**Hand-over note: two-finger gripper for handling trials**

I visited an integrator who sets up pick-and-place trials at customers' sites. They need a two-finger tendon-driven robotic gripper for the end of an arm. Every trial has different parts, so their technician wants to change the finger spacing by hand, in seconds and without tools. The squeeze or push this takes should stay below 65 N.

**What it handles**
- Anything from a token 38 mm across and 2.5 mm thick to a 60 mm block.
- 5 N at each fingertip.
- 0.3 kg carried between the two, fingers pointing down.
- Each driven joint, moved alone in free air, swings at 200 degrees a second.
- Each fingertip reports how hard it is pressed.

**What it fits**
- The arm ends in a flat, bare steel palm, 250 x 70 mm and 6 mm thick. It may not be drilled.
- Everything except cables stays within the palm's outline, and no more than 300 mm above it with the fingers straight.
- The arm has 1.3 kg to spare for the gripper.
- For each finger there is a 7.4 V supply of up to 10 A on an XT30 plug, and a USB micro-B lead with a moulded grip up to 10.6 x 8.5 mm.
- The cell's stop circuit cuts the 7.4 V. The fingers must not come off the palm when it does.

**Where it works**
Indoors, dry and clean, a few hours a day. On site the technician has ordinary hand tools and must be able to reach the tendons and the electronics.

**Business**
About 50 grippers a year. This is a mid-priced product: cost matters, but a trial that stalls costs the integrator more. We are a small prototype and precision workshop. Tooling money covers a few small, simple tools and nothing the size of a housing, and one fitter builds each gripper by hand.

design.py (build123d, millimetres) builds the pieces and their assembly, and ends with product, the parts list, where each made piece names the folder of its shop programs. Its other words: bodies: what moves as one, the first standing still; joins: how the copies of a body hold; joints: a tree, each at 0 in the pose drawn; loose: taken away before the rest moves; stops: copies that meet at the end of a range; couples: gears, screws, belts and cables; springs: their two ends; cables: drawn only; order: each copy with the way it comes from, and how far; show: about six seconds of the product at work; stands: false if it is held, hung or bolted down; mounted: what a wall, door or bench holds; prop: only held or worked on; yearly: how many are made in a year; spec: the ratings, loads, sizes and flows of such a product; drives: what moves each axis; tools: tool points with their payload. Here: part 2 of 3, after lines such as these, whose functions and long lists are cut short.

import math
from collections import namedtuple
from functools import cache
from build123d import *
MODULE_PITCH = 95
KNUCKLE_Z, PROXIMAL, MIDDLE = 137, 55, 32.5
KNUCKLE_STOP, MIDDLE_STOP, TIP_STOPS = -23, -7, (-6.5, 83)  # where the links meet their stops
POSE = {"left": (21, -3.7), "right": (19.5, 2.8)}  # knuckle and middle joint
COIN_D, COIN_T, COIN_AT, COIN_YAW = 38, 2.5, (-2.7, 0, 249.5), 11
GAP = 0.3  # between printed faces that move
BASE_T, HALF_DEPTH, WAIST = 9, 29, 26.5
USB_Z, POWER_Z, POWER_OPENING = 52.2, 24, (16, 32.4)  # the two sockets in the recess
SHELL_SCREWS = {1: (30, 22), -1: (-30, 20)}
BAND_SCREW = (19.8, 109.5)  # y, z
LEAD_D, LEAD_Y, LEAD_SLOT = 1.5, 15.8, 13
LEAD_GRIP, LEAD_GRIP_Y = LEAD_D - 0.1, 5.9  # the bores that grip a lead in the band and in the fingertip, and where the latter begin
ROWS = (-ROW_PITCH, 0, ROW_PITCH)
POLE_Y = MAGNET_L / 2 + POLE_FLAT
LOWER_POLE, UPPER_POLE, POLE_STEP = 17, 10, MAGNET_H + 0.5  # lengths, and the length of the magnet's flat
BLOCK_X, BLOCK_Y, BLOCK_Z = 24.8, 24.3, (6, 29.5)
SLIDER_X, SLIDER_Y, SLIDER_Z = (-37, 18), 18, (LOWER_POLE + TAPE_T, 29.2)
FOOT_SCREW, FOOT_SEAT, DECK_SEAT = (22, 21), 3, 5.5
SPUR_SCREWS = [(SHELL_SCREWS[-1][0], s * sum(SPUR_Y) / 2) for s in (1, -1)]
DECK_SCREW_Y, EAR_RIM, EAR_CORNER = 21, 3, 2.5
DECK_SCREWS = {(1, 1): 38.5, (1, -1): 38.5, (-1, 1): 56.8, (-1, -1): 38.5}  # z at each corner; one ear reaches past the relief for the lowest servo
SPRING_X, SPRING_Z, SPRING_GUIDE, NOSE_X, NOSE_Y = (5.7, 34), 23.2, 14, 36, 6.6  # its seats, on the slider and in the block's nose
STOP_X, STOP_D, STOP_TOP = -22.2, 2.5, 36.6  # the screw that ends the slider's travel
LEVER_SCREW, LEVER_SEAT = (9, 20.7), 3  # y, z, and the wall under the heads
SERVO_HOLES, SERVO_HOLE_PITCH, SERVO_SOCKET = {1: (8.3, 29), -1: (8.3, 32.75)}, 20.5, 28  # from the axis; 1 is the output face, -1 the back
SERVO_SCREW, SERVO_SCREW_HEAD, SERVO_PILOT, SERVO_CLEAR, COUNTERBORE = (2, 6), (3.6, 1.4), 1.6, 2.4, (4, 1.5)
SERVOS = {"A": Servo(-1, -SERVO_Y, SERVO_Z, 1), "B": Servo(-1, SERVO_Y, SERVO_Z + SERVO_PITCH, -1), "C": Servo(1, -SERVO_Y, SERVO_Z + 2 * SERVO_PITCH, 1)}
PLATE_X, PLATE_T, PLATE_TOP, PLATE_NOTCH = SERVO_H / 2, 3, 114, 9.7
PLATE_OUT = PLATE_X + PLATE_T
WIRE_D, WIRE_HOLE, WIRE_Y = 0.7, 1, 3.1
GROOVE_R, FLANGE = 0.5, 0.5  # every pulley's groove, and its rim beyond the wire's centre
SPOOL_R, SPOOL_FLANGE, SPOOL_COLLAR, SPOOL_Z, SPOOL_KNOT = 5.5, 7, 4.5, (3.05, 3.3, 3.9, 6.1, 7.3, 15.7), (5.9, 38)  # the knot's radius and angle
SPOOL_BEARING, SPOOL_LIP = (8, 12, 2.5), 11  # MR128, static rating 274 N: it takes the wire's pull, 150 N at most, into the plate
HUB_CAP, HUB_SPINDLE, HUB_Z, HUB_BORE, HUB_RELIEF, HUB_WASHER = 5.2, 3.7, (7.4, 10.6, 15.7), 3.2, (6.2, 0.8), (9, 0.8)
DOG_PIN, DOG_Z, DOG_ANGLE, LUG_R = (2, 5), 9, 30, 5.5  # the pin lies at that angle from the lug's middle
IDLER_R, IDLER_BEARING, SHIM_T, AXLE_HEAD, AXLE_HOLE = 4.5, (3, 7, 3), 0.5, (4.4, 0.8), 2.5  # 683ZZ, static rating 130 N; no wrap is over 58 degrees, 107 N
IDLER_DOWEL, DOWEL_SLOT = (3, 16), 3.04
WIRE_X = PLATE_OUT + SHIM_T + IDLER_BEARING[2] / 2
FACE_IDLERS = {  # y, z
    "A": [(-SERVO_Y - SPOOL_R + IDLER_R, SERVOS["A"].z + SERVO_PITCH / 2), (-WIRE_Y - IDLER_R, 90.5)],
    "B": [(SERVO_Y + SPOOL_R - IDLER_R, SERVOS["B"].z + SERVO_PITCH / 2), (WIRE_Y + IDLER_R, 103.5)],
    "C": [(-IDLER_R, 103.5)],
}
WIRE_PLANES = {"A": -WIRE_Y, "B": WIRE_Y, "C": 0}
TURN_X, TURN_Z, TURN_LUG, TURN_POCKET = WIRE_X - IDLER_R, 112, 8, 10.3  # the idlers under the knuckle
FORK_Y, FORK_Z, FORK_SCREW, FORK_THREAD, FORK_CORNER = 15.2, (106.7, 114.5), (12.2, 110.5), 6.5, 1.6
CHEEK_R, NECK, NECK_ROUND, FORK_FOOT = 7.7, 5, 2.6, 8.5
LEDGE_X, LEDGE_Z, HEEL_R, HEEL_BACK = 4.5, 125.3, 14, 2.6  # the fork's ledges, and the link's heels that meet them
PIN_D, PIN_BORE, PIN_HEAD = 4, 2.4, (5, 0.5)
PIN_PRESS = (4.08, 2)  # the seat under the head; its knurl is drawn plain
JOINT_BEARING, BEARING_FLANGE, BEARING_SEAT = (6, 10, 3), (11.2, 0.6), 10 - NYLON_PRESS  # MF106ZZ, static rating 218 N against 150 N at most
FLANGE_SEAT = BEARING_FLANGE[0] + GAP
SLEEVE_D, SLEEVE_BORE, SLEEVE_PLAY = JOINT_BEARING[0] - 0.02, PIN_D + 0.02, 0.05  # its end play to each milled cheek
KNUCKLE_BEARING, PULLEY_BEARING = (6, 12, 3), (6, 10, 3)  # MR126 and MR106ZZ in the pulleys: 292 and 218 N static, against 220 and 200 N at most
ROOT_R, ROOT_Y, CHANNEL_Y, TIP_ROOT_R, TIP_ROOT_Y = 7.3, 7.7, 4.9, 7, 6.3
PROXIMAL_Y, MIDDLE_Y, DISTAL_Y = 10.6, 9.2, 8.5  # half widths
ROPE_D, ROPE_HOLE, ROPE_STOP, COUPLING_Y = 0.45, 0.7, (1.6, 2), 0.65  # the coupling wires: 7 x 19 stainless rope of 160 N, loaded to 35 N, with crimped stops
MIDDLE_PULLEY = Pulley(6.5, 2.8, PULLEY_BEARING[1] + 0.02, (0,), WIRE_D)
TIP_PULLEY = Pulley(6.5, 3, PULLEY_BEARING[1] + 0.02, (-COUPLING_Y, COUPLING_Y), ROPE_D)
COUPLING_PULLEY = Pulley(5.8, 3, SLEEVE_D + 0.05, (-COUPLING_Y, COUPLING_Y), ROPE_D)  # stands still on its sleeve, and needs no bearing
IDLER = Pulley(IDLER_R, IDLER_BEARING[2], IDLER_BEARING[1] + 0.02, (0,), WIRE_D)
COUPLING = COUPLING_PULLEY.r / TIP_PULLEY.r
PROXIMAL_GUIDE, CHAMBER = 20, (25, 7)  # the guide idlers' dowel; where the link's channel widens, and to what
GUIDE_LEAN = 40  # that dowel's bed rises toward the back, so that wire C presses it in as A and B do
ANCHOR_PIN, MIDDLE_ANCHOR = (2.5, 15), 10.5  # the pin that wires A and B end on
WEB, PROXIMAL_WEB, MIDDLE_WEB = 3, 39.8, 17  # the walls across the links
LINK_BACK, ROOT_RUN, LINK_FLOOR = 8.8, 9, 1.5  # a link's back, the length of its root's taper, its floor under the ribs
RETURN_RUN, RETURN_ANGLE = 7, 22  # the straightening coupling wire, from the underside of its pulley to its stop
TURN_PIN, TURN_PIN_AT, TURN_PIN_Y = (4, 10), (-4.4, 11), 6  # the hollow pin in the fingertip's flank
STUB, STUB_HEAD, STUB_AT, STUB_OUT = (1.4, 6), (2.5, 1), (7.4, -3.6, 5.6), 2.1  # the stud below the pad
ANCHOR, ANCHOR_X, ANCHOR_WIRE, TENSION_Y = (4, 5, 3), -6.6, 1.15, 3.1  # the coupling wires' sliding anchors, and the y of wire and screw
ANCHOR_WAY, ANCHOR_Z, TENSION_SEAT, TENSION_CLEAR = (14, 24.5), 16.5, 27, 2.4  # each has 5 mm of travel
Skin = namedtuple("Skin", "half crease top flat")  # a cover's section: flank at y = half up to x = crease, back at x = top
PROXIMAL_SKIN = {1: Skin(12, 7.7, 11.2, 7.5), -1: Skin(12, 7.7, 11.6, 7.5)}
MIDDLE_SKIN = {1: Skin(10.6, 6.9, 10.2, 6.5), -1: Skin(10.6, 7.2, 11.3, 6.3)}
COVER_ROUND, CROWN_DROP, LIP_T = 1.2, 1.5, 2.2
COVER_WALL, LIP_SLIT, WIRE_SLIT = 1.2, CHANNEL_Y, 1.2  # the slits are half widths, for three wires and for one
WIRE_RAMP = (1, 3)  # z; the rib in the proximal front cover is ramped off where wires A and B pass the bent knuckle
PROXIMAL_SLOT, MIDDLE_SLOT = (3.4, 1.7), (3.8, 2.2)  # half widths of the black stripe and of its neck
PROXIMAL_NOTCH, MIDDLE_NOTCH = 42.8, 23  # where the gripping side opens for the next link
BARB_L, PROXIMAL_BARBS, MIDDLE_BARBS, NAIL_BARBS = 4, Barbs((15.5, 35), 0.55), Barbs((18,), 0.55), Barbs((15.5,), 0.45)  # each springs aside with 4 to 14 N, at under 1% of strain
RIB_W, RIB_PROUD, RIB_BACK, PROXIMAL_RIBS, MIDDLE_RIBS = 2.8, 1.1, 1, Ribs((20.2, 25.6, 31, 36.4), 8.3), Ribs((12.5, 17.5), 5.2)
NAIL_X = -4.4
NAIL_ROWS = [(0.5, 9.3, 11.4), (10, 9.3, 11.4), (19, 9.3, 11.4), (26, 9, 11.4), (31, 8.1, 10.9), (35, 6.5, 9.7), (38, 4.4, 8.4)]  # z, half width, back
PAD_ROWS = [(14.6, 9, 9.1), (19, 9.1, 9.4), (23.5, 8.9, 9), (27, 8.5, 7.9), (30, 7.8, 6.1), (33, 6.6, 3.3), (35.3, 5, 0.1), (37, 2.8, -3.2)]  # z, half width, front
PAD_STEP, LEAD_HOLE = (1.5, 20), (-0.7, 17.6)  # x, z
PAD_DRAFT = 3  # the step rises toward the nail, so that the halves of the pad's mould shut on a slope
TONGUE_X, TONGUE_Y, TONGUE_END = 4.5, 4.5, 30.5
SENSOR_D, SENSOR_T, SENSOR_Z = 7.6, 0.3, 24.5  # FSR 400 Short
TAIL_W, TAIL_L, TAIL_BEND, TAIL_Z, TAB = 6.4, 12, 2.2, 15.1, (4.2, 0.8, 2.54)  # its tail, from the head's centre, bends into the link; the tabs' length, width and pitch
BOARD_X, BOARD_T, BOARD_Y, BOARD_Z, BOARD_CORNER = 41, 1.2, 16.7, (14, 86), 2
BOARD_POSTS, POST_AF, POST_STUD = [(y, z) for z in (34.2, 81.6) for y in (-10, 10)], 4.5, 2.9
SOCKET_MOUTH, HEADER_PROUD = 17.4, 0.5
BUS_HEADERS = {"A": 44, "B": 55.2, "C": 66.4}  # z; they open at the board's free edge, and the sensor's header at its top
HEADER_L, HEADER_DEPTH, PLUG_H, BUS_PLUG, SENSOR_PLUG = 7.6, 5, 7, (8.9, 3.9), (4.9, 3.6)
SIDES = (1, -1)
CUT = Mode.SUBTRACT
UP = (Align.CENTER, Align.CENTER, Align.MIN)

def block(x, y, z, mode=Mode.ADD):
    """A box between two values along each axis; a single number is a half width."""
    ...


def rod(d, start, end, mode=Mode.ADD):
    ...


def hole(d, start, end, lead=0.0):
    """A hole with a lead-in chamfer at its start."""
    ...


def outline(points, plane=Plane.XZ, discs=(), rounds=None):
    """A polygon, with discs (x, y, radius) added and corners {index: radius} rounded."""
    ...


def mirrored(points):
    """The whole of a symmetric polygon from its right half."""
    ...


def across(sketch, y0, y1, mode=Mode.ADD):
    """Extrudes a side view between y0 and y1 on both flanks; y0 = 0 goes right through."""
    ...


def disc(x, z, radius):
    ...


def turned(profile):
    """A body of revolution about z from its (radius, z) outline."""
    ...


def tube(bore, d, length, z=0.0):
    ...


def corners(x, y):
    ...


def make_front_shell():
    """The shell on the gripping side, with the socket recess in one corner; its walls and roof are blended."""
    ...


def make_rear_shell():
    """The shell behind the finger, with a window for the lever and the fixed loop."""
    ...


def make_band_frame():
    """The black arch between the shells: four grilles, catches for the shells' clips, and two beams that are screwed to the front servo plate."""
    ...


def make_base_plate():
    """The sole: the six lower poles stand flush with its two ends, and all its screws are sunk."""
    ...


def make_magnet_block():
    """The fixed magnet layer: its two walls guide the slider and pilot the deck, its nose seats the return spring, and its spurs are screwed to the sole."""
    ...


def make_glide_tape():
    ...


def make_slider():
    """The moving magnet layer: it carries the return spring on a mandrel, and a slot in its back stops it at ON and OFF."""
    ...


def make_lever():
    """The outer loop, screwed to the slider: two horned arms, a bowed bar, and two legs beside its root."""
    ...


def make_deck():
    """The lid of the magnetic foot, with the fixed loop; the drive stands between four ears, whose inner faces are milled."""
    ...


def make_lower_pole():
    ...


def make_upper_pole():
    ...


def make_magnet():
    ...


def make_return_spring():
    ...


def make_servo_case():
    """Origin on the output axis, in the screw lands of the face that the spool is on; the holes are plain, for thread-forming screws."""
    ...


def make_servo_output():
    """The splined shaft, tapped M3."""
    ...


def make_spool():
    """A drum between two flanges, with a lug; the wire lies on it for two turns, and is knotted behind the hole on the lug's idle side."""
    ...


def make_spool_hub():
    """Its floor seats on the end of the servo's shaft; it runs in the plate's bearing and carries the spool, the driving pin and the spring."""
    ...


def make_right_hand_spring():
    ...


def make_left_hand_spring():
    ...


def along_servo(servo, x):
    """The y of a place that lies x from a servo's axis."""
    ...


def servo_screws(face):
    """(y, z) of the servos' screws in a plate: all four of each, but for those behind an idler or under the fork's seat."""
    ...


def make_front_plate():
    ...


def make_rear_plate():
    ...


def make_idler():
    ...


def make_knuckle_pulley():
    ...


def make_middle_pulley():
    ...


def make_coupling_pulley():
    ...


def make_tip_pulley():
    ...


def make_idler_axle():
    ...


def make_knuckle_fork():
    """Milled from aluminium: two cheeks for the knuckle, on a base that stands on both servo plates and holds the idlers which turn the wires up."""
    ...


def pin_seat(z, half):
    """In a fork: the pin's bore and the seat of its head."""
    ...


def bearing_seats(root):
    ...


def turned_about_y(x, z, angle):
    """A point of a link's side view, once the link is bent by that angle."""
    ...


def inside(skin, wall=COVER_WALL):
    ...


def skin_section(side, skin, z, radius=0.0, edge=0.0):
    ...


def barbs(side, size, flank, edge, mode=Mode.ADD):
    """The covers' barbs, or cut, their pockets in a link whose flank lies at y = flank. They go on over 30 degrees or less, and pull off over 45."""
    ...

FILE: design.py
def link_blank(skins, length, notch, relief, heel, stop_faces):
    """A link as it fills its covers: round root, chamfered body, and round cheeks at the far joint; stop_faces adds its heels and ledges."""
    front, back, end = skins[1].top - COVER_WALL - RIB_BACK, LINK_BACK, length - CROWN_DROP
    cheek = skins[1].crease - 0.8
    with BuildPart() as room:
        for side, skin in skins.items():
            extrude(skin_section(side, inside(skin)._replace(half=skin.half - COVER_WALL - 0.2), -HEEL_R), length + 2 * HEEL_R, dir=(0, 0, 1))
    with BuildPart() as link:
        side_view = [(ROOT_R, 0), (front, ROOT_RUN), (front, notch), (cheek, notch), (cheek, end), (-cheek, end), (-back, end - 4), (-back, ROOT_RUN), (-ROOT_R, 0)]
        across(outline(side_view, discs=[(0, 0, ROOT_R), (0, end, cheek)]), 0, skins[1].half)
        across(outline([(0, -10), (12, -10), (12, heel), (0, heel)], discs=[(0, 0, relief)]), ROOT_Y, skins[1].half, CUT)
        block(12, CHANNEL_Y, (-ROOT_R, ROOT_RUN), CUT)
        stop_faces()
        add(room.part, mode=Mode.INTERSECT)
        bearing_seats(ROOT_Y)
    return link.part


def ledges(skin, web, length, root, inner, outer, heel_z, angle):
    """Two columns in the back of a link's fork, which the next link's heels land on when it is bent back by that angle; root is that link's radius and half width."""
    back, front = -(skin.top - COVER_WALL - 0.2), -(root[0] + GAP)
    rise = math.tan(math.radians(-angle))
    top = [(x, length + heel_z / math.cos(math.radians(angle)) + x * rise) for x in (front, back)]
    across(outline([(-LINK_BACK, web), (front, web), *top, (back, web + WEB)]), inner, outer)
    for s in SIDES:  # the cover's crown lies beside them
        block((back, front), (s * root[1], s * outer), (length - CROWN_DROP - GAP, length + 1), CUT)


def crown_way(skin, root):
    # squares a link's shoulders at the back, so that the cover of the link before it comes straight off
    for s in SIDES:
        block((-15, 0), (s * root, s * 15), (0, skin.top - CROWN_DROP + 0.2), CUT)


def return_line(along):
    """A point on the straightening coupling wire, from where it leaves the underside of its pulley."""
    x, z = turned_about_y(-along, -COUPLING_PULLEY.r, -RETURN_ANGLE)
    return Vector(x, -COUPLING_Y, PROXIMAL + z)


def proximal_wire_holes():
    """(start, end) of the holes that anchor the two coupling wires."""
    return [((-COUPLING_PULLEY.r, COUPLING_Y, PROXIMAL_WEB + WEB), (-COUPLING_PULLEY.r, COUPLING_Y, PROXIMAL_WEB)),
            (tuple(return_line(RETURN_RUN + 0.2)), tuple(return_line(RETURN_RUN - 4)))]


def proximal_stops():
    # heels under the root, for the fork's ledges, and ledges for the middle link
    face = [turned_about_y(LEDGE_X, z, -KNUCKLE_STOP) for z in (-math.sqrt(HEEL_R**2 - LEDGE_X**2), LEDGE_Z - KNUCKLE_Z + 1)]
    heel = [(-HEEL_BACK, -ROOT_R + 1), (-HEEL_BACK, -math.sqrt(HEEL_R**2 - HEEL_BACK**2)), *face, (3.5, -ROOT_R + 1.5)]
    across(outline(heel), CHANNEL_Y, ROOT_Y)
    block(12, ROOT_Y + GAP, (PROXIMAL_NOTCH, PROXIMAL + 10), CUT)
    ledges(PROXIMAL_SKIN[-1], PROXIMAL_WEB, PROXIMAL, (ROOT_R, ROOT_Y), CHANNEL_Y, PROXIMAL_Y, 0, MIDDLE_STOP)


GUIDE_WAY = Vector(-1, 0, 0).rotate(Axis.Y, GUIDE_LEAN)  # out of the dowel's bed


@cache
def make_proximal_link():
    """A channel, open to the back: the guide idlers' dowel lies in it, and its web anchors both coupling wires."""
    floor = PROXIMAL_SKIN[1].top - COVER_WALL - RIB_BACK - LINK_FLOOR
    x, _, z = return_line(RETURN_RUN)
    lean = math.tan(math.radians(RETURN_ANGLE))
    with BuildPart() as link:
        add(link_blank(PROXIMAL_SKIN, PROXIMAL, PROXIMAL_NOTCH, CHEEK_R + 0.4, FORK_FOOT + 0.5, proximal_stops))
        block((-12, floor), CHANNEL_Y, (0, PROXIMAL_WEB), CUT)
        block((-12, floor), CHAMBER[1], (CHAMBER[0], PROXIMAL_WEB), CUT)
        # the dowel's bed: each of the three wires presses it in
        bed = [(0, -DOWEL_SLOT / 2), (0, DOWEL_SLOT / 2), (-4, DOWEL_SLOT / 2), (-14, 2.2), (-14, -2.2), (-4, -DOWEL_SLOT / 2)]
        across(outline(bed, Plane((0, 0, PROXIMAL_GUIDE), x_dir=-GUIDE_WAY, z_dir=(0, -1, 0)), discs=[(0, 0, DOWEL_SLOT / 2)]), 0, IDLER_DOWEL[1] / 2 + 0.2, CUT)
        # the horn that leads a coupling wire round the underside of its pulley
        horn = [(x + (z - PROXIMAL_NOTCH) * lean, PROXIMAL_NOTCH), (3, PROXIMAL_NOTCH), (1.5, z + 1.8), (x - 1.8 * lean, z + 1.8)]
        across(outline(horn), 0, 2.2)
        across(disc(0, PROXIMAL, MIDDLE_PULLEY.r + FLANGE + GAP), 0, 2.2, CUT)
        # windows for wires A and B
        for y, window in ((-WIRE_Y, (1, 5.8)), (WIRE_Y, (-6.8, -4.6))):
            block(window, (y - 0.9, y + 0.9), (PROXIMAL_WEB, PROXIMAL_NOTCH), CUT)
        for start, end in proximal_wire_holes():
            hole(ROPE_HOLE, start, end)
        pin_seat(PROXIMAL, PROXIMAL_Y)
        for side in SIDES:
            barbs(side, PROXIMAL_BARBS, PROXIMAL_Y, PROXIMAL_SLOT[0], CUT)
    return link.part


def middle_stops():
    # heels at the back of the root, ledges for the fingertip, and the post that its stud meets at full bend
    back = MIDDLE_SKIN[-1].top - COVER_WALL - 0.2
    across(outline([(-back, 0), (-ROOT_R + 1, 0), (-ROOT_R + 1, ROOT_RUN), (-LINK_BACK, ROOT_RUN), (-back, 3)]), CHANNEL_Y, ROOT_Y)
    block(12, TIP_ROOT_Y + GAP, (MIDDLE_WEB + WEB, MIDDLE + 10), CUT)
    ledges(MIDDLE_SKIN[-1], MIDDLE_WEB, MIDDLE, (TIP_ROOT_R, TIP_ROOT_Y), 3, MIDDLE_Y, NAIL_ROWS[0][0], TIP_STOPS[0])
    x, y, z = STUB_AT
    face = [turned_about_y(x + STUB_OUT + STUB_HEAD[1], z + reach, TIP_STOPS[1]) for reach in (1.2, -1.5)]
    post = [*((a, MIDDLE + b) for a, b in face), (face[1][0] - 1, MIDDLE_WEB + 1), (face[0][0], MIDDLE_WEB + 1)]
    extrude(outline(post, Plane.XZ.offset(TIP_ROOT_Y + GAP)), TIP_ROOT_Y + GAP + y + 1.5, dir=(0, 1, 0))


@cache
def make_middle_link():
    """A short channel: wires A and B end on a pin across it, and the coupling wires cross through its web."""
    floor = MIDDLE_SKIN[1].top - COVER_WALL - RIB_BACK - LINK_FLOOR
    with BuildPart() as link:
        add(link_blank(MIDDLE_SKIN, MIDDLE, MIDDLE_NOTCH, 11.5, PROXIMAL_SKIN[1].top + GAP, middle_stops))
        crown_way(PROXIMAL_SKIN[-1], ROOT_Y)
        block((-12, floor), CHANNEL_Y, (0, MIDDLE_WEB), CUT)
        block(3.8, 1.5, (MIDDLE_WEB, MIDDLE_WEB + WEB), CUT)
        hole(ANCHOR_PIN[0], (0, MIDDLE_Y, MIDDLE_ANCHOR), (0, -MIDDLE_Y, MIDDLE_ANCHOR))
        for s in SIDES:  # tongues that fill the neck of the stripe, over the bearings' flanges
            block(MIDDLE_SLOT[1] - GAP, (s * (TIP_ROOT_Y + GAP), s * MIDDLE_Y), (MIDDLE, MIDDLE + FLANGE_SEAT / 2 + GAP))
        pin_seat(MIDDLE, MIDDLE_Y)
        for side in SIDES:
            barbs(side, MIDDLE_BARBS, MIDDLE_Y, MIDDLE_SLOT[0], CUT)
    return link.part


NAIL_SKIN = Skin(NAIL_ROWS[0][1], 7.9, NAIL_ROWS[0][2], 5.6)
NAIL_FLANK = NAIL_SKIN.half - COVER_WALL - 0.2
TIP_RELIEF = (0, -CROWN_DROP, MIDDLE_SKIN[-1].top + 0.2)
ANCHOR_HALF = ANCHOR[1] + GAP


def fingertip_core(half):
    """The step and the tongue of the distal link, which the pad fits over."""
    heel, (x, z) = PAD_ROWS[0][0], PAD_STEP
    rise = (x - NAIL_X) * math.tan(math.radians(PAD_DRAFT))
    across(outline([(NAIL_X, heel - 1), (x, heel - 1), (x, z), (NAIL_X, z + rise)]), 0, half)
    across(outline([(NAIL_X, heel - 1), (TONGUE_X, heel - 1), (TONGUE_X, TONGUE_END - 2), (TONGUE_X - 2, TONGUE_END), (NAIL_X, TONGUE_END)]), 0, TONGUE_Y)


def lead_ways():
    x, z = LEAD_HOLE
    with BuildSketch(Plane.XZ) as slot:
        with Locations((x, z - 1)):
            SlotOverall(4.4, LEAD_D + 0.7, rotation=90)
    return slot.sketch


def lead_grip(side):
    """A lead runs straight from the mouth of the bore that grips it to its tab on the sensor: both points, and the way."""
    x, z = LEAD_HOLE
    mouth, tab = Vector(x, side * LEAD_GRIP_Y, z - 0.6), Vector(x, side * TAB[2] / 2, TAIL_Z + SENSOR_T + LEAD_D / 2)
    return mouth, tab, (tab - mouth).normalized()


def lead_grip_holes():
    """(start, end) of the two bores, which keep pull and twist off the sensor's tabs."""
    return [(mouth - way, tab) for mouth, tab, way in map(lead_grip, SIDES)]


def distal_holes():
    """(diameter, start, end) of the holes for the hollow pin and the stud."""
    (x, z), (face, y, height) = TURN_PIN_AT, STUB_AT
    return [(TURN_PIN[0], (x, DISTAL_Y, z), (x, TURN_PIN_Y - TURN_PIN[1] - 0.5, z)), (STUB[0], STUB_AT, (face + STUB_OUT - STUB[1], y, height))]


@cache
def make_distal_link():
    """The fingertip's core: a slotted root for its pulley, a pocket for the coupling wires' anchors, seats for nail, pad and sensor, and the leads' ways."""
    heel, front, slot = PAD_ROWS[0][0], STUB_AT[0], TIP_PULLEY.width / 2 + GAP
    with BuildPart() as link:
        extrude(outline([(NAIL_X, -DISTAL_Y), (front + 0.5, -DISTAL_Y), (front + 0.5, DISTAL_Y), (NAIL_X, DISTAL_Y)], Plane.XY.offset(8), rounds={1: 5.5, 2: 5.5}), heel - 8)
        extrude(skin_section(-1, inside(NAIL_SKIN)._replace(half=NAIL_FLANK), NAIL_ROWS[0][0], edge=-NAIL_X), TENSION_SEAT - NAIL_ROWS[0][0])
        fingertip_core(DISTAL_Y)
        across(outline([(0, 0), (12, 0), (12, MIDDLE_SKIN[1].top + 0.8), (0, MIDDLE_SKIN[1].top + 0.2)], discs=[TIP_RELIEF]), TIP_ROOT_Y, 12, CUT)
        crown_way(MIDDLE_SKIN[-1], TIP_ROOT_Y)
        across(outline(mirrored([(TIP_ROOT_R, 0), (front, 4), (front, 8)]), discs=[(0, 0, TIP_ROOT_R)]), 0, TIP_ROOT_Y)
        # the wires' way: over the pulley, behind the hollow pin, and up into the anchors' pocket
        way = [(12, -8), (12, 3), (2, 7.2), (TURN_PIN_AT[0], TURN_PIN_AT[1] - 1), (TURN_PIN_AT[0], ANCHOR_WAY[0]), (-12, ANCHOR_WAY[0]), (-12, -8)]
        across(outline(way, discs=[(0, 0, TIP_PULLEY.r + FLANGE + GAP)]), 0, slot, CUT)
        block((-12, NAIL_X), ANCHOR_HALF, ANCHOR_WAY, CUT)
        bearing_seats(TIP_ROOT_Y)
        for d, start, end in distal_holes():
            hole(d, start, end)
        for s in SIDES:
            hole(TENSION_CLEAR, (ANCHOR_X, s * TENSION_Y, TENSION_SEAT), (ANCHOR_X, s * TENSION_Y, ANCHOR_WAY[1]))
        across(lead_ways(), LEAD_GRIP_Y, DISTAL_Y, CUT)
        for start, end in lead_grip_holes():
            hole(LEAD_GRIP, start, end)
        block((tail_end() - TAB[0] - GAP, TONGUE_X), TAIL_W / 2 + GAP, (heel, LEAD_HOLE[1] + 0.8), CUT)  # the sensor's tail
        barbs(-1, NAIL_BARBS, NAIL_FLANK, -NAIL_X, CUT)
    return link.part


@cache
def make_wire_anchor():
    """A sliding nut, tapped M2 on the origin, with a hole for a coupling wire beside the thread."""
    deep, wide, high = ANCHOR
    with BuildPart() as anchor:
        block(deep / 2, (0.05 - TENSION_Y, 0.05 - TENSION_Y + wide), (0, high))
        hole(2, (0, 0, high), (0, 0, 0))
        hole(ROPE_HOLE, (0, ANCHOR_WIRE - TENSION_Y, high), (0, ANCHOR_WIRE - TENSION_Y, 0))
    return anchor.part


def cover_blank(side, skin, length, start, slot, next_root):
    """A finger cover: a chamfered channel that closes in a crown over the next joint, and leaves a stripe of the link bare."""
    end = length - CROWN_DROP
    with BuildPart() as cover:
        extrude(skin_section(side, skin, start, COVER_ROUND), end - start)
        revolve(skin_section(side, skin, end, COVER_ROUND), Axis((0, 0, end), (0, -side, 0)), 90)
        extrude(skin_section(side, inside(skin), start), end - start, mode=CUT)
        across(disc(0, end, skin.crease - 0.6), 0, inside(skin).half, CUT)
        block(15, next_root + GAP, (end, end + 15), CUT)
        stripe = mirrored([(slot[0], start), (slot[0], length), (slot[1], length), (slot[1], length + 15)])
        across(outline(stripe, discs=[(0, length, slot[0] + 0.2)]), 0, skin.half, CUT)
    return cover.part


def skirt(side, skin, z, radius, angle, width, rib, slit=LIP_SLIT):
    """Two lips that carry a cover's back round its own joint, on either side of the wires; a rib runs out from each inside the cover."""
    inner, wall = skin.top - LIP_T, skin.top - COVER_WALL
    for s in SIDES:
        section = [(side * x, s * y) for x, y in ((inner, LIP_SLIT), (skin.top, LIP_SLIT), (skin.top, width), (inner, width))]
        revolve(outline(section, Plane.XY.offset(z)), Axis((side * (skin.top - radius), 0, z), (0, side, 0)), angle)
    taper = [(inner, z), (wall + 0.3, z), (wall + 0.3, z + rib), (wall, z + rib), (inner, z + rib - 8)]
    across(outline([(side * x, height) for x, height in taper]), slit, width)


def rib_slots(skin, ribs):
    for z in ribs.places:
        block((skin.top - COVER_WALL - RIB_BACK, 15), ribs.half + 0.1, (z - RIB_W / 2 - 0.1, z + RIB_W / 2 + 0.1), CUT)


@cache
def make_proximal_back_cover():
    """Clears the knuckle's cheeks, and curls round the knuckle."""
    skin = PROXIMAL_SKIN[-1]
    with BuildPart() as cover:
        add(cover_blank(-1, skin, PROXIMAL, 0.5, PROXIMAL_SLOT, ROOT_Y))
        across(disc(0, 0, CHEEK_R + 0.4), 0, skin.half, CUT)
        skirt(-1, skin, 0.5, 10, 80, skin.flat - 0.3, 15)
        barbs(-1, PROXIMAL_BARBS, PROXIMAL_Y, PROXIMAL_SLOT[0])
    return cover.part


@cache
def make_proximal_front_cover():
    """Four ribs come through it; it is notched for the fork at one end and for the bent middle link at the other."""
    skin = PROXIMAL_SKIN[1]
    with BuildPart() as cover:
        add(cover_blank(1, skin, PROXIMAL, 1, PROXIMAL_SLOT, ROOT_Y))
        across(outline(mirrored([(15, 0), (15, 9)])), ROOT_Y, PROXIMAL_Y + GAP, CUT)
        across(outline(mirrored([(15, 0), (15, 3)]), discs=[(0, 0, CHEEK_R - 0.2)]), PROXIMAL_Y, skin.half, CUT)
        block(15, WIRE_SLIT, (0, 8), CUT)  # wire C passes here when the knuckle is bent
        block(15, ROOT_Y + GAP, (PROXIMAL_NOTCH, PROXIMAL), CUT)
        skirt(1, skin, 1, 8.5, 60, skin.flat - 0.3, 14, WIRE_SLIT)  # the lips' ends bear on the link's root
        across(outline([(skin.top - COVER_WALL, WIRE_RAMP[0]), *((skin.top - LIP_T, z) for z in WIRE_RAMP)]), 0, LIP_SLIT, CUT)
        rib_slots(skin, PROXIMAL_RIBS)
        barbs(1, PROXIMAL_BARBS, PROXIMAL_Y, PROXIMAL_SLOT[0])
    return cover.part


@cache
def make_middle_back_cover():
    """Its root turns inside the crown of the proximal cover."""
    skin, crown = MIDDLE_SKIN[-1], PROXIMAL_SKIN[-1].top
    with BuildPart() as cover:
        add(cover_blank(-1, skin, MIDDLE, 0.3, MIDDLE_SLOT, TIP_ROOT_Y))
        across(disc(0, -CROWN_DROP, crown + 0.1), ROOT_Y, MIDDLE_Y, CUT)
        across(disc(0, -CROWN_DROP, crown - 0.9), MIDDLE_Y, skin.half, CUT)
        barbs(-1, MIDDLE_BARBS, MIDDLE_Y, MIDDLE_SLOT[0])
    return cover.part


@cache
def make_middle_front_cover():
    """Two ribs come through it; it is notched for the bent fingertip."""
    skin, before = MIDDLE_SKIN[1], PROXIMAL_SKIN[1]
    with BuildPart() as cover:
        add(cover_blank(1, skin, MIDDLE, 0, MIDDLE_SLOT, TIP_ROOT_Y))
        for s in SIDES:  # at a right angle these slopes lie over the chamfers of the proximal cover
            clear = [(ROOT_Y - 0.6, -1), (ROOT_Y - 0.6, before.top), (before.flat + 0.5, before.top), (before.half + 0.5, before.crease), (before.half + 0.5, -1)]
            extrude(outline([(s * y, z + 0.1) for y, z in clear], Plane.YZ), 15, mode=CUT)
        block(15, LIP_SLIT, (0, 9), CUT)
        block(15, TIP_ROOT_Y + GAP, (MIDDLE_NOTCH - 1.5, MIDDLE), CUT)
        skirt(1, skin, 0, skin.top, 45, skin.flat - 0.1, 9)
        rib_slots(skin, MIDDLE_RIBS)
        barbs(1, MIDDLE_BARBS, MIDDLE_Y, MIDDLE_SLOT[0])
    return cover.part


@cache
def make_nail():
    """The fingertip's back cover: a channel that clips over the link in the middle of its length, and hides the tension screws; its tip is solid."""
    tip, _, tip_back = NAIL_ROWS[-1]
    with BuildPart() as nail:
        loft([skin_section(-1, Skin(half, (back - NAIL_X) / 2, back, 0.6 * half), z, 0.16 * (back + NAIL_X) + 0.6, -NAIL_X - 1) for z, half, back in NAIL_ROWS])
        across(outline([(NAIL_X, 0), (NAIL_X, tip - 1.8), (-tip_back - 1, tip + 0.1), (-tip_back - 1, tip + 2), (0, tip + 2), (0, 0)]), 0, 12, CUT)
        extrude(skin_section(-1, inside(NAIL_SKIN), 0), TENSION_SEAT + 0.2, mode=CUT)
        block((ANCHOR_X - 2.3, NAIL_X), ANCHOR_HALF, (TENSION_SEAT, TENSION_SEAT + 2.5), CUT)
        across(outline([], discs=[TIP_RELIEF]), TIP_ROOT_Y, 12, CUT)
        barbs(-1, NAIL_BARBS, NAIL_FLANK, -NAIL_X)
    return nail.part


def pad_section(z, half, front):
    """A full half oval on the nail's face."""
    depth = front - NAIL_X
    with BuildSketch(Plane.XY.offset(z)) as section:
        with BuildLine():
            shoulder = (NAIL_X + 0.76 * depth, 0.76 * half)
            Spline((NAIL_X, -half), (shoulder[0], -shoulder[1]), (front, 0), shoulder, (NAIL_X, half), tangents=((1, 0.05), (-1, 0.05)), tangent_scalars=(1, 1))
            Line((NAIL_X, half), (NAIL_X, -half))
        make_face()
    return section.sketch


@cache
def pad_body():
    with BuildPart() as pad:
        loft([pad_section(*row) for row in PAD_ROWS])
    return pad.part


def sensor_outline(more=0.0, end=TAIL_Z + TAIL_BEND):
    with BuildSketch(Plane.YZ.offset(TONGUE_X)) as film:
        with Locations((0, SENSOR_Z)):
            Circle(SENSOR_D / 2 + more)
            Rectangle(TAIL_W + 2 * more, SENSOR_Z - end, align=(Align.CENTER, Align.MAX))
    return film.sketch


def tail_end():
    """The x at which the sensor's film ends and its tabs begin."""
    straight = TAIL_L - (SENSOR_Z - TAIL_Z - TAIL_BEND) - TAIL_BEND * math.pi / 2
    return TONGUE_X + SENSOR_T - TAIL_BEND - straight


def pad_pocket():
    with BuildPart() as pocket:
        fingertip_core(DISTAL_Y + 2)
        extrude(sensor_outline(0.2, PAD_ROWS[0][0] - 1), SENSOR_T)
    return pocket.part


@cache
def make_tip_pad():
    """Soft rubber, bonded over the link's tongue with the sensor between them."""
    with BuildPart() as pad:
        add(pad_body())
        add(pad_pocket(), mode=CUT)
    return pad.part


@cache
def make_tip_sensor():
    """The film with its tail bent under the tongue, and two solder tabs."""
    x, z = TONGUE_X + SENSOR_T - TAIL_BEND, TAIL_Z + TAIL_BEND
    length, width, pitch = TAB
    with BuildPart() as sensor:
        extrude(sensor_outline(), SENSOR_T)
        section = [(TONGUE_X + t, s * TAIL_W / 2) for t, s in ((0, -1), (SENSOR_T, -1), (SENSOR_T, 1), (0, 1))]
        revolve(outline(section, Plane.XY.offset(z)), Axis((x, 0, z), (0, 1, 0)), 90)
        block((tail_end(), x), TAIL_W / 2, (TAIL_Z, TAIL_Z + SENSOR_T))
        for s in SIDES:
            block((tail_end() - length, tail_end()), (s * (pitch - width) / 2, s * (pitch + width) / 2), (TAIL_Z, TAIL_Z + SENSOR_T))
    return sensor.part


def grip_strip(skin, ribs):
    """Rubber ribs on a backing that lies between cover and link."""
    low, top, (places, half) = skin.top - COVER_WALL - RIB_BACK, skin.top + RIB_PROUD, ribs
    with BuildPart() as strip:
        for z in places:
            extrude(outline([(low, -half), (top, -half), (top, half), (low, half)], Plane.XY.offset(z - RIB_W / 2), rounds={1: 1.8, 2: 1.8}), RIB_W)
        fillet([e for e in strip.edges().filter_by(Plane.XY) if e.center().X > low + 0.1], 0.7)
        block((low, low + RIB_BACK), skin.flat - 0.7, (places[0] - RIB_W, places[-1] + RIB_W))
    return strip.part


@cache
def make_proximal_grip():
    return grip_strip(PROXIMAL_SKIN[1], PROXIMAL_RIBS)


@cache
def make_middle_grip():
    return grip_strip(MIDDLE_SKIN[1], MIDDLE_RIBS)


def pin_profile(half):
    """A hollow joint pin from its head at z = 0: a knurled seat in the near cheek, then the journal."""
    length, (head, head_t), (seat, seat_l) = 2 * half - 0.1, PIN_HEAD, PIN_PRESS
    return [(PIN_BORE / 2, -length), (PIN_D / 2 - 0.3, -length), (PIN_D / 2, 0.3 - length), (PIN_D / 2, -head_t - seat_l - 0.3), (seat / 2, -head_t - seat_l),
            (seat / 2, -head_t), (head / 2, -head_t), (head / 2, 0), (PIN_BORE / 2, 0)]


@cache
def make_joint_pin():
    return turned(pin_profile(PROXIMAL_Y))


@cache
def make_tip_pin():
    return turned(pin_profile(MIDDLE_Y))


def sleeve_profile(root):
    """Holds a link's pulleys between its bearings as one cartridge; its ends stand proud of the link and locate it between the cheeks."""
    half, inner, outer = root + GAP - SLEEVE_PLAY, SLEEVE_BORE / 2, SLEEVE_D / 2
    end = [(inner, half - 0.2), (inner + 0.2, half), (outer - 0.3, half), (outer, half - 0.3)]
    return [*((r, -z) for r, z in end), *reversed(end)]


@cache
def make_joint_sleeve():
    return turned(sleeve_profile(ROOT_Y))


@cache
def make_tip_sleeve():
    return turned(sleeve_profile(TIP_ROOT_Y))


# ================================================================ control board
@cache
def make_control_board():
    """Lies flat, parts on top: x is the module's -y and y its z."""
    with BuildPart() as board:
        with BuildSketch():
            with Locations((0, sum(BOARD_Z) / 2)):
                RectangleRounded(2 * BOARD_Y, BOARD_Z[1] - BOARD_Z[0], BOARD_CORNER)
            with Locations(*((-y, z) for y, z in BOARD_POSTS)):
                Circle(2.7 / 2, mode=CUT)
        extrude(amount=BOARD_T)
    return board.part


@cache
def make_usb_socket():
    """USB micro-B receptacle on z = 0, its mouth at x = 0 facing -x."""
    with BuildPart() as socket:
        extrude(outline(mirrored([(2.9, 0), (3.75, 0.9), (3.75, 2.5)]), Plane.YZ), 5)
        extrude(outline(mirrored([(2.75, 0.3), (3.45, 1.05), (3.45, 2.15)]), Plane.YZ), 3.5, mode=CUT)
        block((0.8, 3.5), 2.5, (1.3, 1.9))
    return socket.part


@cache
def make_power_socket():
    """XT30PW-M on z = 0, its mouth at x = 0 facing -x."""
    with BuildPart() as socket:
        block((0, 9), 5.1, (0, 5.2))
        block((0, 6), 4.4, (0.6, 4.6), CUT)
        for s in SIDES:
            rod(2, (1, s * 2.5, 2.6), (13.1, s * 2.5, 2.6))
            rod(1.7, (13.1, s * 2.5, 0), (13.1, s * 2.5, 3.6))
    return socket.part


def header_height(size):
    return size[1] + 0.9


def header(size):
    """A right-angle shrouded header on z = 0 for a plug of that size, its mouth at x = 0 facing -x."""
    middle = header_height(size) / 2
    with BuildPart() as part:
        block((0, HEADER_L), size[0] / 2 + 0.5, (0, 2 * middle))
        block((0, HEADER_DEPTH), size[0] / 2, (middle - size[1] / 2, middle + size[1] / 2), CUT)
    return part.part


def plug(size):
    """A keyed plug, a friction fit in its header."""
    with BuildPart() as part:
        Box(size[0] + 0.04, size[1], PLUG_H, align=UP)
        chamfer(part.edges().group_by(Axis.Z)[0], 0.3)
        block(1, (size[1] / 2 - 0.5, size[1] / 2), (0, PLUG_H), CUT)  # keyway
    return part.part


# ================================================================ bought parts
def screw(d, length, head, height, key):
    """A socket or pan screw: the head stands on z = 0."""
    with BuildPart() as part:
        revolve(outline([(0, -length), (0.38 * d, -length), (d / 2, 0.12 * d - length), (d / 2, 0), (head / 2, 0), (head / 2, 0.85 * height), (head / 2 - 0.15 * height, height), (0, height)]), Axis.Z)
        with BuildSketch(Plane.XY.offset(height)):
            RegularPolygon(key / 2, 6, major_radius=False)
        extrude(amount=-0.55 * height, mode=CUT)
    return part.part


def forming_screw(d, length, head, height):
    """A pan head screw that forms its thread in plastic; the head stands on z = 0."""
    with BuildPart() as part:
        revolve(outline([(0, -length), (0.3 * d, -length), (d / 2, 0.4 * d - length), (d / 2, 0), (head / 2, 0), (head / 2, 0.6 * height), (0.35 * head, height), (0, height)]), Axis.Z)
        for size in ((0.3 * head, 0.2), (0.2, 0.3 * head)):
            block(*size, (0.4 * height, height), CUT)
    return part.part

def button_screw(d, length, washer=None):
    """The head stands on z = 0; a captive washer (diameter, thickness) lies under it."""
    with BuildPart() as part:
        if washer:
            rod(washer[0], (0, 0, 0), (0, 0, -washer[1]))
        revolve(outline([(0, -length), (0.38 * d, -length), (d / 2, 0.12 * d - length), (d / 2, 0), (0.94 * d, 0), (0.94 * d, 0.1 * d), (0.84 * d, 0.24 * d), (0.38 * d, 0.56 * d), (0, 0.56 * d)]), Axis.Z)
        with BuildSketch(Plane.XY.offset(0.56 * d)):
            RegularPolygon(0.3 * d, 6, major_radius=False)
        extrude(amount=-0.35 * d, mode=CUT)
    return part.part


def standoff():
    """A hexagon spacer on z = 0, with a stud below and a tapped hole on top."""
    length = BOARD_X - PLATE_OUT
    with BuildPart() as part:
        with BuildSketch():
            RegularPolygon(POST_AF / 2, 6, major_radius=False)
        extrude(amount=length)
        rod(2.5, (0, 0, 0), (0, 0, -POST_STUD))
        hole(2.5, (0, 0, length), (0, 0, length - 7))
    return part.part


def dowel(d, length):
    return turned([(0, 0), (0.4 * d, 0), (d / 2, 0.1 * d), (d / 2, length - 0.1 * d), (0.4 * d, length), (0, length)])


def knurled_dowel(d, length, knurl=2.5):
    # the knurl, on the end that goes in last, is drawn as a plain band
    r = d / 2 + 0.04
    return turned([(0, 0), (0.4 * d, 0), (d / 2, 0.1 * d), (d / 2, length - knurl), (r, length - knurl + 0.3), (r, length - 0.1 * d), (0.4 * d, length), (0, length)])


def spring_pin(d, length):
    # as it sits, closed down in its hole; the coil is drawn as a plain tube
    r, bore = d / 2 + 0.02, 0.3 * d
    return turned([(bore, 0), (r - 0.3, 0), (r, 0.6), (r, length - 0.6), (r - 0.3, length), (bore, length)])


def grooved_stud():
    """The round head stands on z = 0."""
    (d, length), (head, height) = STUB, STUB_HEAD
    r = d / 2 + 0.02
    return turned([(0, -length), (r - 0.2, -length), (r, 0.3 - length), (r, 0), (head / 2, 0), (head / 2, 0.4 * height), (0.3 * head, height), (0, height)])


def inner_ring(size):
    bore, _, width = size
    return tube(bore, bore + 0.9, width)


def outer_ring(size, flange=None):
    """With its shields, which are set back; a flange lies at the top."""
    bore, d, width = size
    seal, race = bore / 2 + 0.5, d / 2 - 0.5
    rim = [(d / 2, width - flange[1]), (flange[0] / 2, width - flange[1]), (flange[0] / 2, width)] if flange else [(d / 2, width)]
    return turned([(seal, 0.2), (race, 0.2), (race, 0), (d / 2, 0), *rim, (race, width), (race, width - 0.2), (seal, width - 0.2)])


def coin():
    r, t = COIN_D / 2, COIN_T / 2
    return turned([(0, 0.2 - t), (r - 1.6, 0.2 - t), (r - 1.3, -t), (r - 0.4, -t), (r, 0.4 - t), (r, t - 0.4), (r - 0.4, t), (r - 1.3, t), (r - 1.6, t - 0.2), (0, t - 0.2)])


# ================================================================ where everything sits in one module
HANDS = ("left", "right")
LINKS = ("proximal", "middle", "distal")
X, Y, Z = Vector(1, 0, 0), Vector(0, 1, 0), Vector(0, 0, 1)


def on(point, way=Z, x_dir=None):
    """A place whose z axis points along way."""
    return Plane(point, x_dir=x_dir, z_dir=way).location


def link_frame(hand, body):
    """A body's frame within its module."""
    knuckle, middle = POSE[hand]
    steps = [Location((0, 0, KNUCKLE_Z), (0, knuckle, 0)), Location((0, 0, PROXIMAL), (0, middle, 0)), Location((0, 0, MIDDLE), (0, middle * COUPLING, 0))]
    place, link = Location(), IDLERS[body].body if body in IDLERS else body
    for step in steps[: LINKS.index(link) + 1] if link in LINKS else ():
        place = place * step
    return place


def frame(hand, body="housing"):
    module = Location((-MODULE_PITCH / 2, 0, 0)) if hand == "left" else Location((MODULE_PITCH / 2, 0, 0), (0, 0, 180))
    return module * link_frame(hand, body)


def servo_place(servo, lift=0.0):
    return on((servo.face * (PLATE_X + lift), servo.y, servo.z), X * servo.face, Y * -math.copysign(1, servo.y))


def board_place(y, z, lift=0.0):
    return on((BOARD_X - lift, y, z), -X, -Y)


def header_place(y, z, turn):
    return board_place(y, z) * Rot(0, 0, turn)


def plug_place(place, size):
    return place * on((HEADER_DEPTH, 0, header_height(size) / 2), -X, Y)


def pole_places(z):
    return [Location((x, s * POLE_Y, z), (0, 0, 90 + 90 * s)) for x in ROWS for s in SIDES]


def at(body, *places):
    return [(body, place) for place in places or [Location()]]


def on_servos(body, lift=0.0, pull=None):
    return [(body.format(wire), servo_place(servo, lift)) for wire, servo in SERVOS.items() if pull in (None, servo.pull)]


Joint = namedtuple("Joint", "parent child z root")  # z: in the parent's frame
JOINTS = [Joint("housing", "proximal", KNUCKLE_Z, ROOT_Y), Joint("proximal", "middle", PROXIMAL, ROOT_Y), Joint("middle", "distal", MIDDLE, TIP_ROOT_Y)]
KNUCKLE, MIDDLE_JOINT, TIP_JOINT = JOINTS


def on_pin(joint, ys, turning=True, width=0.0):
    """Places along a joint's axis, about each y: on the link that turns there, or on the one before it."""
    return [(joint.child if turning else joint.parent, on((0, y - width / 2, 0 if turning else joint.z), Y)) for y in ys]


def link_bearings(turning):
    return [(j.child if turning else j.parent, on((0, s * (j.root - JOINT_BEARING[2]), 0 if turning else j.z), Y * s)) for j in JOINTS for s in SIDES]


def pulley_bearings(turning):
    return on_pin(MIDDLE_JOINT, (-WIRE_Y, WIRE_Y), turning, PULLEY_BEARING[2]) + on_pin(TIP_JOINT, (0,), turning, PULLEY_BEARING[2])


Wheel = namedtuple("Wheel", "body middle axis")  # an axle's head is on the side that the axis points to
IDLERS = {f"idler {wire}{k + 1}": Wheel("housing", Vector(SERVOS[wire].face * WIRE_X, y, z), X * SERVOS[wire].face) for wire, spots in FACE_IDLERS.items() for k, (y, z) in enumerate(spots)}
FACE_NAMES = list(IDLERS)
IDLERS |= {f"idler {wire}{len(FACE_IDLERS[wire]) + 1}": Wheel("housing", Vector(SERVOS[wire].face * TURN_X, y, TURN_Z), Y) for wire, y in WIRE_PLANES.items()}
IDLERS |= {f"idler {wire}4": Wheel("proximal", Vector(0, WIRE_PLANES[wire], PROXIMAL_GUIDE), Y) for wire in "AB"}


def idler_place(name, along=0.0):
    _, middle, axis = IDLERS[name]
    return on(middle + axis * along, axis)


HALF_IDLER = IDLER.width / 2
SHELL_SPOTS = [(x, s * y) for x, y in SHELL_SCREWS.values() for s in SIDES]
BUS_PLACES = [header_place(-BOARD_Y - HEADER_PROUD, z, 180) for z in BUS_HEADERS.values()]
SENSOR_PLACE = header_place(0, BOARD_Z[1] + HEADER_PROUD, -90)
STOP_SCREW = Pos(STOP_X, 0, STOP_TOP)
PLACES = {
    **{name: at("housing") for name in ("Base plate", "Magnet block", "Deck", "Band frame", "Front shell", "Rear shell", "Knuckle fork")},
    "Lower pole": at("housing", *pole_places(0)),
    "Upper pole": at("slider", *pole_places(SLIDER_Z[0])),
    # North points to +y in the middle row of both layers, and to -y in the other two magnets: pushed in by one row, each lies over a reversed one.
    "Magnet": at("housing", *(Pos(x, 0, LOWER_POLE - POLE_STEP) for x in ROWS[1:])) + at("slider", *(Pos(x, 0, SLIDER_Z[0] + UPPER_POLE - POLE_STEP) for x in ROWS[:2])),
    "Glide tape": at("housing", Pos(0, 0, LOWER_POLE)),
    "Slider": at("slider"),
    "Return spring": at("housing", on((SPRING_X[0], 0, SPRING_Z), X)),
    "Stop screw": at("housing", STOP_SCREW),
    "Foot screw": at("housing", *(on((x, y, FOOT_SEAT), -Z) for x, y in corners(*FOOT_SCREW))),
    "Shell screw": at("housing", *(on((x, y, FOOT_SEAT), -Z) for x, y in SHELL_SPOTS)),
    "Insert": at("housing", *(on((x, y, BLOCK_Z[1]), -Z) for x, y in corners(*FOOT_SCREW)), STOP_SCREW,
                 *(on((PLATE_X, s * BAND_SCREW[0], BAND_SCREW[1]), X) for s in SIDES), *(on((x, y, BASE_T), -Z) for x, y in SHELL_SPOTS))
    + at("slider", *(on((SLIDER_X[0], s * LEVER_SCREW[0], LEVER_SCREW[1]), -X) for s in SIDES))
    + at("housing", *(on((x, y, BLOCK_Z[0]), -Z) for x, y in SPUR_SCREWS)),
    "Frame screw": at("housing", *(on((a * (PLATE_OUT + DECK_SEAT), b * DECK_SCREW_Y, z), X * a) for (a, b), z in DECK_SCREWS.items()),
                      *(on((a * PLATE_OUT, b * FORK_SCREW[0], FORK_SCREW[1]), X * a) for a, b in corners(1, 1)),
                      *(on((PLATE_OUT, s * BAND_SCREW[0], BAND_SCREW[1]), X) for s in SIDES))
    + at("slider", *(on((SLIDER_X[0] - LEVER_SEAT, s * LEVER_SCREW[0], LEVER_SCREW[1]), -X) for s in SIDES))
    + at("housing", *(on((x, y, FOOT_SEAT), -Z) for x, y in SPUR_SCREWS)),
    "Front plate": at("housing", on((PLATE_X, 0, 0), X, Y)),
    "Rear plate": at("housing", on((-PLATE_OUT, 0, 0), X, Y)),
    "Servo case": on_servos("housing"),
    "Servo screw": at("housing", *(on((a * (PLATE_OUT - COUNTERBORE[1]), y, z), X * a) for a in SIDES for y, z in servo_screws(a))),
    **{name: on_servos("hub {}") for name in ("Servo output", "Spool hub")},
    "Spool pin": [(body, place * on((SPOOL_FLANGE, 0, DOG_Z), -X)) for body, place in on_servos("hub {}")],
    "Spool screw": on_servos("hub {}", HUB_Z[2] + HUB_WASHER[1]),
    "Spool": [(f"spool {wire}", servo_place(servo) * Rot(0, 0, -servo.pull * DOG_ANGLE)) for wire, servo in SERVOS.items()],
    "Right hand spring": on_servos("hub {}", pull=1),
    "Left hand spring": on_servos("hub {}", pull=-1),
    "Spool bearing outer": on_servos("housing", PLATE_T - SPOOL_BEARING[2]),
    "Spool bearing inner": on_servos("hub {}", PLATE_T - SPOOL_BEARING[2]),
    "Idler": [(name, idler_place(name)) for name in IDLERS],
    "Idler bearing outer": [(name, idler_place(name, -HALF_IDLER)) for name in IDLERS],
    "Idler bearing inner": [(wheel.body, idler_place(name, -HALF_IDLER)) for name, wheel in IDLERS.items()],
    "Idler axle": at("housing", *(idler_place(name, HALF_IDLER) for name in FACE_NAMES)),
    "Idler shim": at("housing", *(idler_place(name, -HALF_IDLER - SHIM_T) for name in FACE_NAMES)),
    "Idler dowel": [(body, on((x, -IDLER_DOWEL[1] / 2, z), Y)) for body, x, z in (("housing", -TURN_X, TURN_Z), ("housing", TURN_X, TURN_Z), ("proximal", 0, PROXIMAL_GUIDE))],
    "Standoff": at("housing", *(on((PLATE_OUT, y, z), X) for y, z in BOARD_POSTS)),
    "Control board": at("housing", board_place(0, 0, -BOARD_T)),
    "Board screw": at("housing", *(on((BOARD_X + BOARD_T, y, z), X) for y, z in BOARD_POSTS)),
    "USB socket": at("housing", board_place(SOCKET_MOUTH, USB_Z)),
    "Power socket": at("housing", board_place(SOCKET_MOUTH, POWER_Z)),
    "Bus header": at("housing", *BUS_PLACES),
    "Sensor header": at("housing", SENSOR_PLACE),
    "Bus plug": at("housing", *(plug_place(place, BUS_PLUG) for place in BUS_PLACES),
                   *(on((s.face * (PLUG_H - PLATE_OUT), along_servo(s, SERVO_SOCKET), s.z), X * -s.face, Z) for s in SERVOS.values())),
    "Sensor plug": at("housing", plug_place(SENSOR_PLACE, SENSOR_PLUG)),
    **{name: at("proximal") for name in ("Proximal link", "Proximal back cover", "Proximal front cover", "Proximal grip")},
    **{name: at("middle") for name in ("Middle link", "Middle back cover", "Middle front cover", "Middle grip")},
    **{name: at("distal") for name in ("Distal link", "Nail", "Tip pad", "Tip sensor")},
    "Joint pin": on_pin(KNUCKLE, (PROXIMAL_Y,), False) + on_pin(MIDDLE_JOINT, (PROXIMAL_Y,), False),
    "Tip pin": on_pin(TIP_JOINT, (MIDDLE_Y,), False),
    "Joint sleeve": on_pin(KNUCKLE, (0,), False) + on_pin(MIDDLE_JOINT, (0,), False),
    "Tip sleeve": on_pin(TIP_JOINT, (0,), False),
    "Joint bearing outer": link_bearings(True),
    "Joint bearing inner": link_bearings(False),
    "Knuckle pulley": on_pin(KNUCKLE, sorted(WIRE_PLANES.values())),
    "Knuckle bearing outer": on_pin(KNUCKLE, sorted(WIRE_PLANES.values()), True, KNUCKLE_BEARING[2]),
    "Knuckle bearing inner": on_pin(KNUCKLE, sorted(WIRE_PLANES.values()), False, KNUCKLE_BEARING[2]),
    "Middle pulley": on_pin(MIDDLE_JOINT, (-WIRE_Y, WIRE_Y)),
    "Coupling pulley": on_pin(MIDDLE_JOINT, (0,), False),
    "Tip pulley": on_pin(TIP_JOINT, (0,)),
    "Pulley bearing outer": pulley_bearings(True),
    "Pulley bearing inner": pulley_bearings(False),
    "Anchor pin": at("middle", on((0, -ANCHOR_PIN[1] / 2, MIDDLE_ANCHOR), Y)),
    "Hollow pin": at("distal", on((TURN_PIN_AT[0], TURN_PIN_Y - TURN_PIN[1], TURN_PIN_AT[1]), Y)),
    "Stop stud": at("distal", on(Vector(STUB_AT) + X * STUB_OUT, X)),
    "Wire anchor": at("distal", *(Location((ANCHOR_X, s * TENSION_Y, ANCHOR_Z), (0, 0, 90 - 90 * s)) for s in SIDES)),
    "Tension screw": at("distal", *(Pos(ANCHOR_X, s * TENSION_Y, TENSION_SEAT) for s in SIDES)),
    "Rope stop": at("proximal", on(proximal_wire_holes()[0][1], -Z), on(return_line(RETURN_RUN), return_line(1) - return_line(0)))
    + at("distal", *(Pos(ANCHOR_X, s * ANCHOR_WIRE, ANCHOR_Z + ANCHOR[2]) for s in SIDES)),
}
LEVERS = {"left": "White lever-1", "right": "Black lever-1"}


def everywhere(name, piece):
    return [frame(hand, body) * place * piece for hand in HANDS for body, place in PLACES[name]]


if __name__ == "__main__":
    assembly = Compound(children=[
        *everywhere("Base plate", make_base_plate()),  # Base plate
        *everywhere("Magnet block", make_magnet_block()),  # Magnet block
        *everywhere("Lower pole", make_lower_pole()),  # Lower pole
        *everywhere("Upper pole", make_upper_pole()),  # Upper pole
        *everywhere("Magnet", make_magnet()),  # Magnet
        *everywhere("Glide tape", make_glide_tape()),  # Glide tape
        *everywhere("Slider", make_slider()),  # Slider
        frame("left") * make_lever(),  # White lever-1
        frame("right") * make_lever(),  # Black lever-1
        *everywhere("Return spring", make_return_spring()),  # Return spring
        *everywhere("Stop screw", screw(STOP_D, 10, 4.5, 2.5, 2)),  # Stop screw
        *everywhere("Deck", make_deck()),  # Deck
        *everywhere("Band frame", make_band_frame()),  # Band frame
        *everywhere("Front shell", make_front_shell()),  # Front shell
        *everywhere("Rear shell", make_rear_shell()),  # Rear shell
        *everywhere("Foot screw", screw(2.5, 30, 4.5, 2.5, 2)),  # Foot screw
        *everywhere("Shell screw", screw(2.5, 10, 4.5, 2.5, 2)),  # Shell screw
        *everywhere("Frame screw", screw(2.5, 8, 4.5, 2.5, 2)),  # Frame screw
        *everywhere("Insert", tube(2.5, 3.5, 4, -4)),  # Insert
        *everywhere("Front plate", make_front_plate()),  # Front plate
        *everywhere("Rear plate", make_rear_plate()),  # Rear plate
        *everywhere("Servo case", make_servo_case()),  # Servo case
        *everywhere("Servo output", make_servo_output()),  # Servo output
        *everywhere("Servo screw", forming_screw(*SERVO_SCREW, *SERVO_SCREW_HEAD)),  # Servo screw
        *everywhere("Spool", make_spool()),  # Spool
        *everywhere("Spool hub", make_spool_hub()),  # Spool hub
        *everywhere("Spool pin", dowel(*DOG_PIN)),  # Spool pin
        *everywhere("Spool screw", button_screw(3, 16, HUB_WASHER)),  # Spool screw
        *everywhere("Right hand spring", make_right_hand_spring()),  # Right hand spring
        *everywhere("Left hand spring", make_left_hand_spring()),  # Left hand spring
        *everywhere("Spool bearing outer", outer_ring(SPOOL_BEARING)),  # Spool bearing outer
        *everywhere("Spool bearing inner", inner_ring(SPOOL_BEARING)),  # Spool bearing inner
        *everywhere("Idler", make_idler()),  # Idler
        *everywhere("Idler bearing outer", outer_ring(IDLER_BEARING)),  # Idler bearing outer
        *everywhere("Idler bearing inner", inner_ring(IDLER_BEARING)),  # Idler bearing inner
        *everywhere("Idler axle", make_idler_axle()),  # Idler axle
        *everywhere("Idler shim", tube(3.1, 4.4, SHIM_T)),  # Idler shim
        *everywhere("Idler dowel", dowel(*IDLER_DOWEL)),  # Idler dowel
        *everywhere("Knuckle fork", make_knuckle_fork()),  # Knuckle fork
        *everywhere("Standoff", standoff()),  # Standoff
        *everywhere("Control board", make_control_board()),  # Control board
        *everywhere("Board screw", button_screw(2.5, 6)),  # Board screw
        *everywhere("USB socket", make_usb_socket()),  # USB socket
        *everywhere("Power socket", make_power_socket()),  # Power socket
        *everywhere("Bus header", header(BUS_PLUG)),  # Bus header
        *everywhere("Sensor header", header(SENSOR_PLUG)),  # Sensor header
        *everywhere("Bus plug", plug(BUS_PLUG)),  # Bus plug
        *everywhere("Sensor plug", plug(SENSOR_PLUG)),  # Sensor plug
        *everywhere("Proximal link", make_proximal_link()),  # Proximal link
        *everywhere("Proximal back cover", make_proximal_back_cover()),  # Proximal back cover
        *everywhere("Proximal front cover", make_proximal_front_cover()),  # Proximal front cover
        *everywhere("Proximal grip", make_proximal_grip()),  # Proximal grip
        *everywhere("Middle link", make_middle_link()),  # Middle link
        *everywhere("Middle back cover", make_middle_back_cover()),  # Middle back cover
        *everywhere("Middle front cover", make_middle_front_cover()),  # Middle front cover
        *everywhere("Middle grip", make_middle_grip()),  # Middle grip
        *everywhere("Distal link", make_distal_link()),  # Distal link
        *everywhere("Nail", make_nail()),  # Nail
        *everywhere("Tip pad", make_tip_pad()),  # Tip pad
        *everywhere("Tip sensor", make_tip_sensor()),  # Tip sensor
        *everywhere("Joint pin", make_joint_pin()),  # Joint pin
        *everywhere("Tip pin", make_tip_pin()),  # Tip pin
        *everywhere("Joint sleeve", make_joint_sleeve()),  # Joint sleeve
        *everywhere("Tip sleeve", make_tip_sleeve()),  # Tip sleeve
        *everywhere("Joint bearing outer", outer_ring(JOINT_BEARING, BEARING_FLANGE)),  # Joint bearing outer
        *everywhere("Joint bearing inner", inner_ring(JOINT_BEARING)),  # Joint bearing inner
        *everywhere("Knuckle pulley", make_knuckle_pulley()),  # Knuckle pulley
        *everywhere("Middle pulley", make_middle_pulley()),  # Middle pulley
        *everywhere("Coupling pulley", make_coupling_pulley()),  # Coupling pulley
        *everywhere("Tip pulley", make_tip_pulley()),  # Tip pulley
        *everywhere("Knuckle bearing outer", outer_ring(KNUCKLE_BEARING)),  # Knuckle bearing outer
        *everywhere("Knuckle bearing inner", inner_ring(KNUCKLE_BEARING)),  # Knuckle bearing inner
        *everywhere("Pulley bearing outer", outer_ring(PULLEY_BEARING)),  # Pulley bearing outer
        *everywhere("Pulley bearing inner", inner_ring(PULLEY_BEARING)),  # Pulley bearing inner
        *everywhere("Anchor pin", knurled_dowel(*ANCHOR_PIN)),  # Anchor pin
        *everywhere("Hollow pin", spring_pin(*TURN_PIN)),  # Hollow pin
        *everywhere("Stop stud", grooved_stud()),  # Stop stud
        *everywhere("Wire anchor", make_wire_anchor()),  # Wire anchor
        *everywhere("Tension screw", screw(2, 12, 3.8, 2, 1.5)),  # Tension screw
        *everywhere("Rope stop", tube(ROPE_D, *ROPE_STOP)),  # Rope stop
        Location(COIN_AT, (0, 0, COIN_YAW)) * Rot(0, 90, 0) * coin(),  # Coin-1
    ])


# ================================================================ the product
def names(hand, name, *picks):
    """The copies of a piece in one module, or some of them by their place in PLACES."""
    count = len(PLACES[name])
    return [f"{name}-{HANDS.index(hand) * count + k + 1}" for k in picks or range(count)]


def one(hand, name, k=0):
    return names(hand, name, k)[0]


def body_name(hand, body):
    return "housings" if body == "housing" else f"{hand} {body}"


def point(hand, body, spot):
    return [round(v, 3) for v in (frame(hand, body) * Pos(Vector(spot))).position]


def heading(hand, body, way):
    place = frame(hand, body)
    return [round(v, 4) for v in (place * Pos(Vector(way).normalized())).position - place.position]


def bodies():
    found = {"housings": []}
    for hand in HANDS:
        for name, spots in PLACES.items():
            for k, (body, _) in enumerate(spots):
                found.setdefault(body_name(hand, body), []).append(one(hand, name, k))
        found[f"{hand} slider"].append(LEVERS[hand])
    return found | {"coin": ["Coin-1"]}
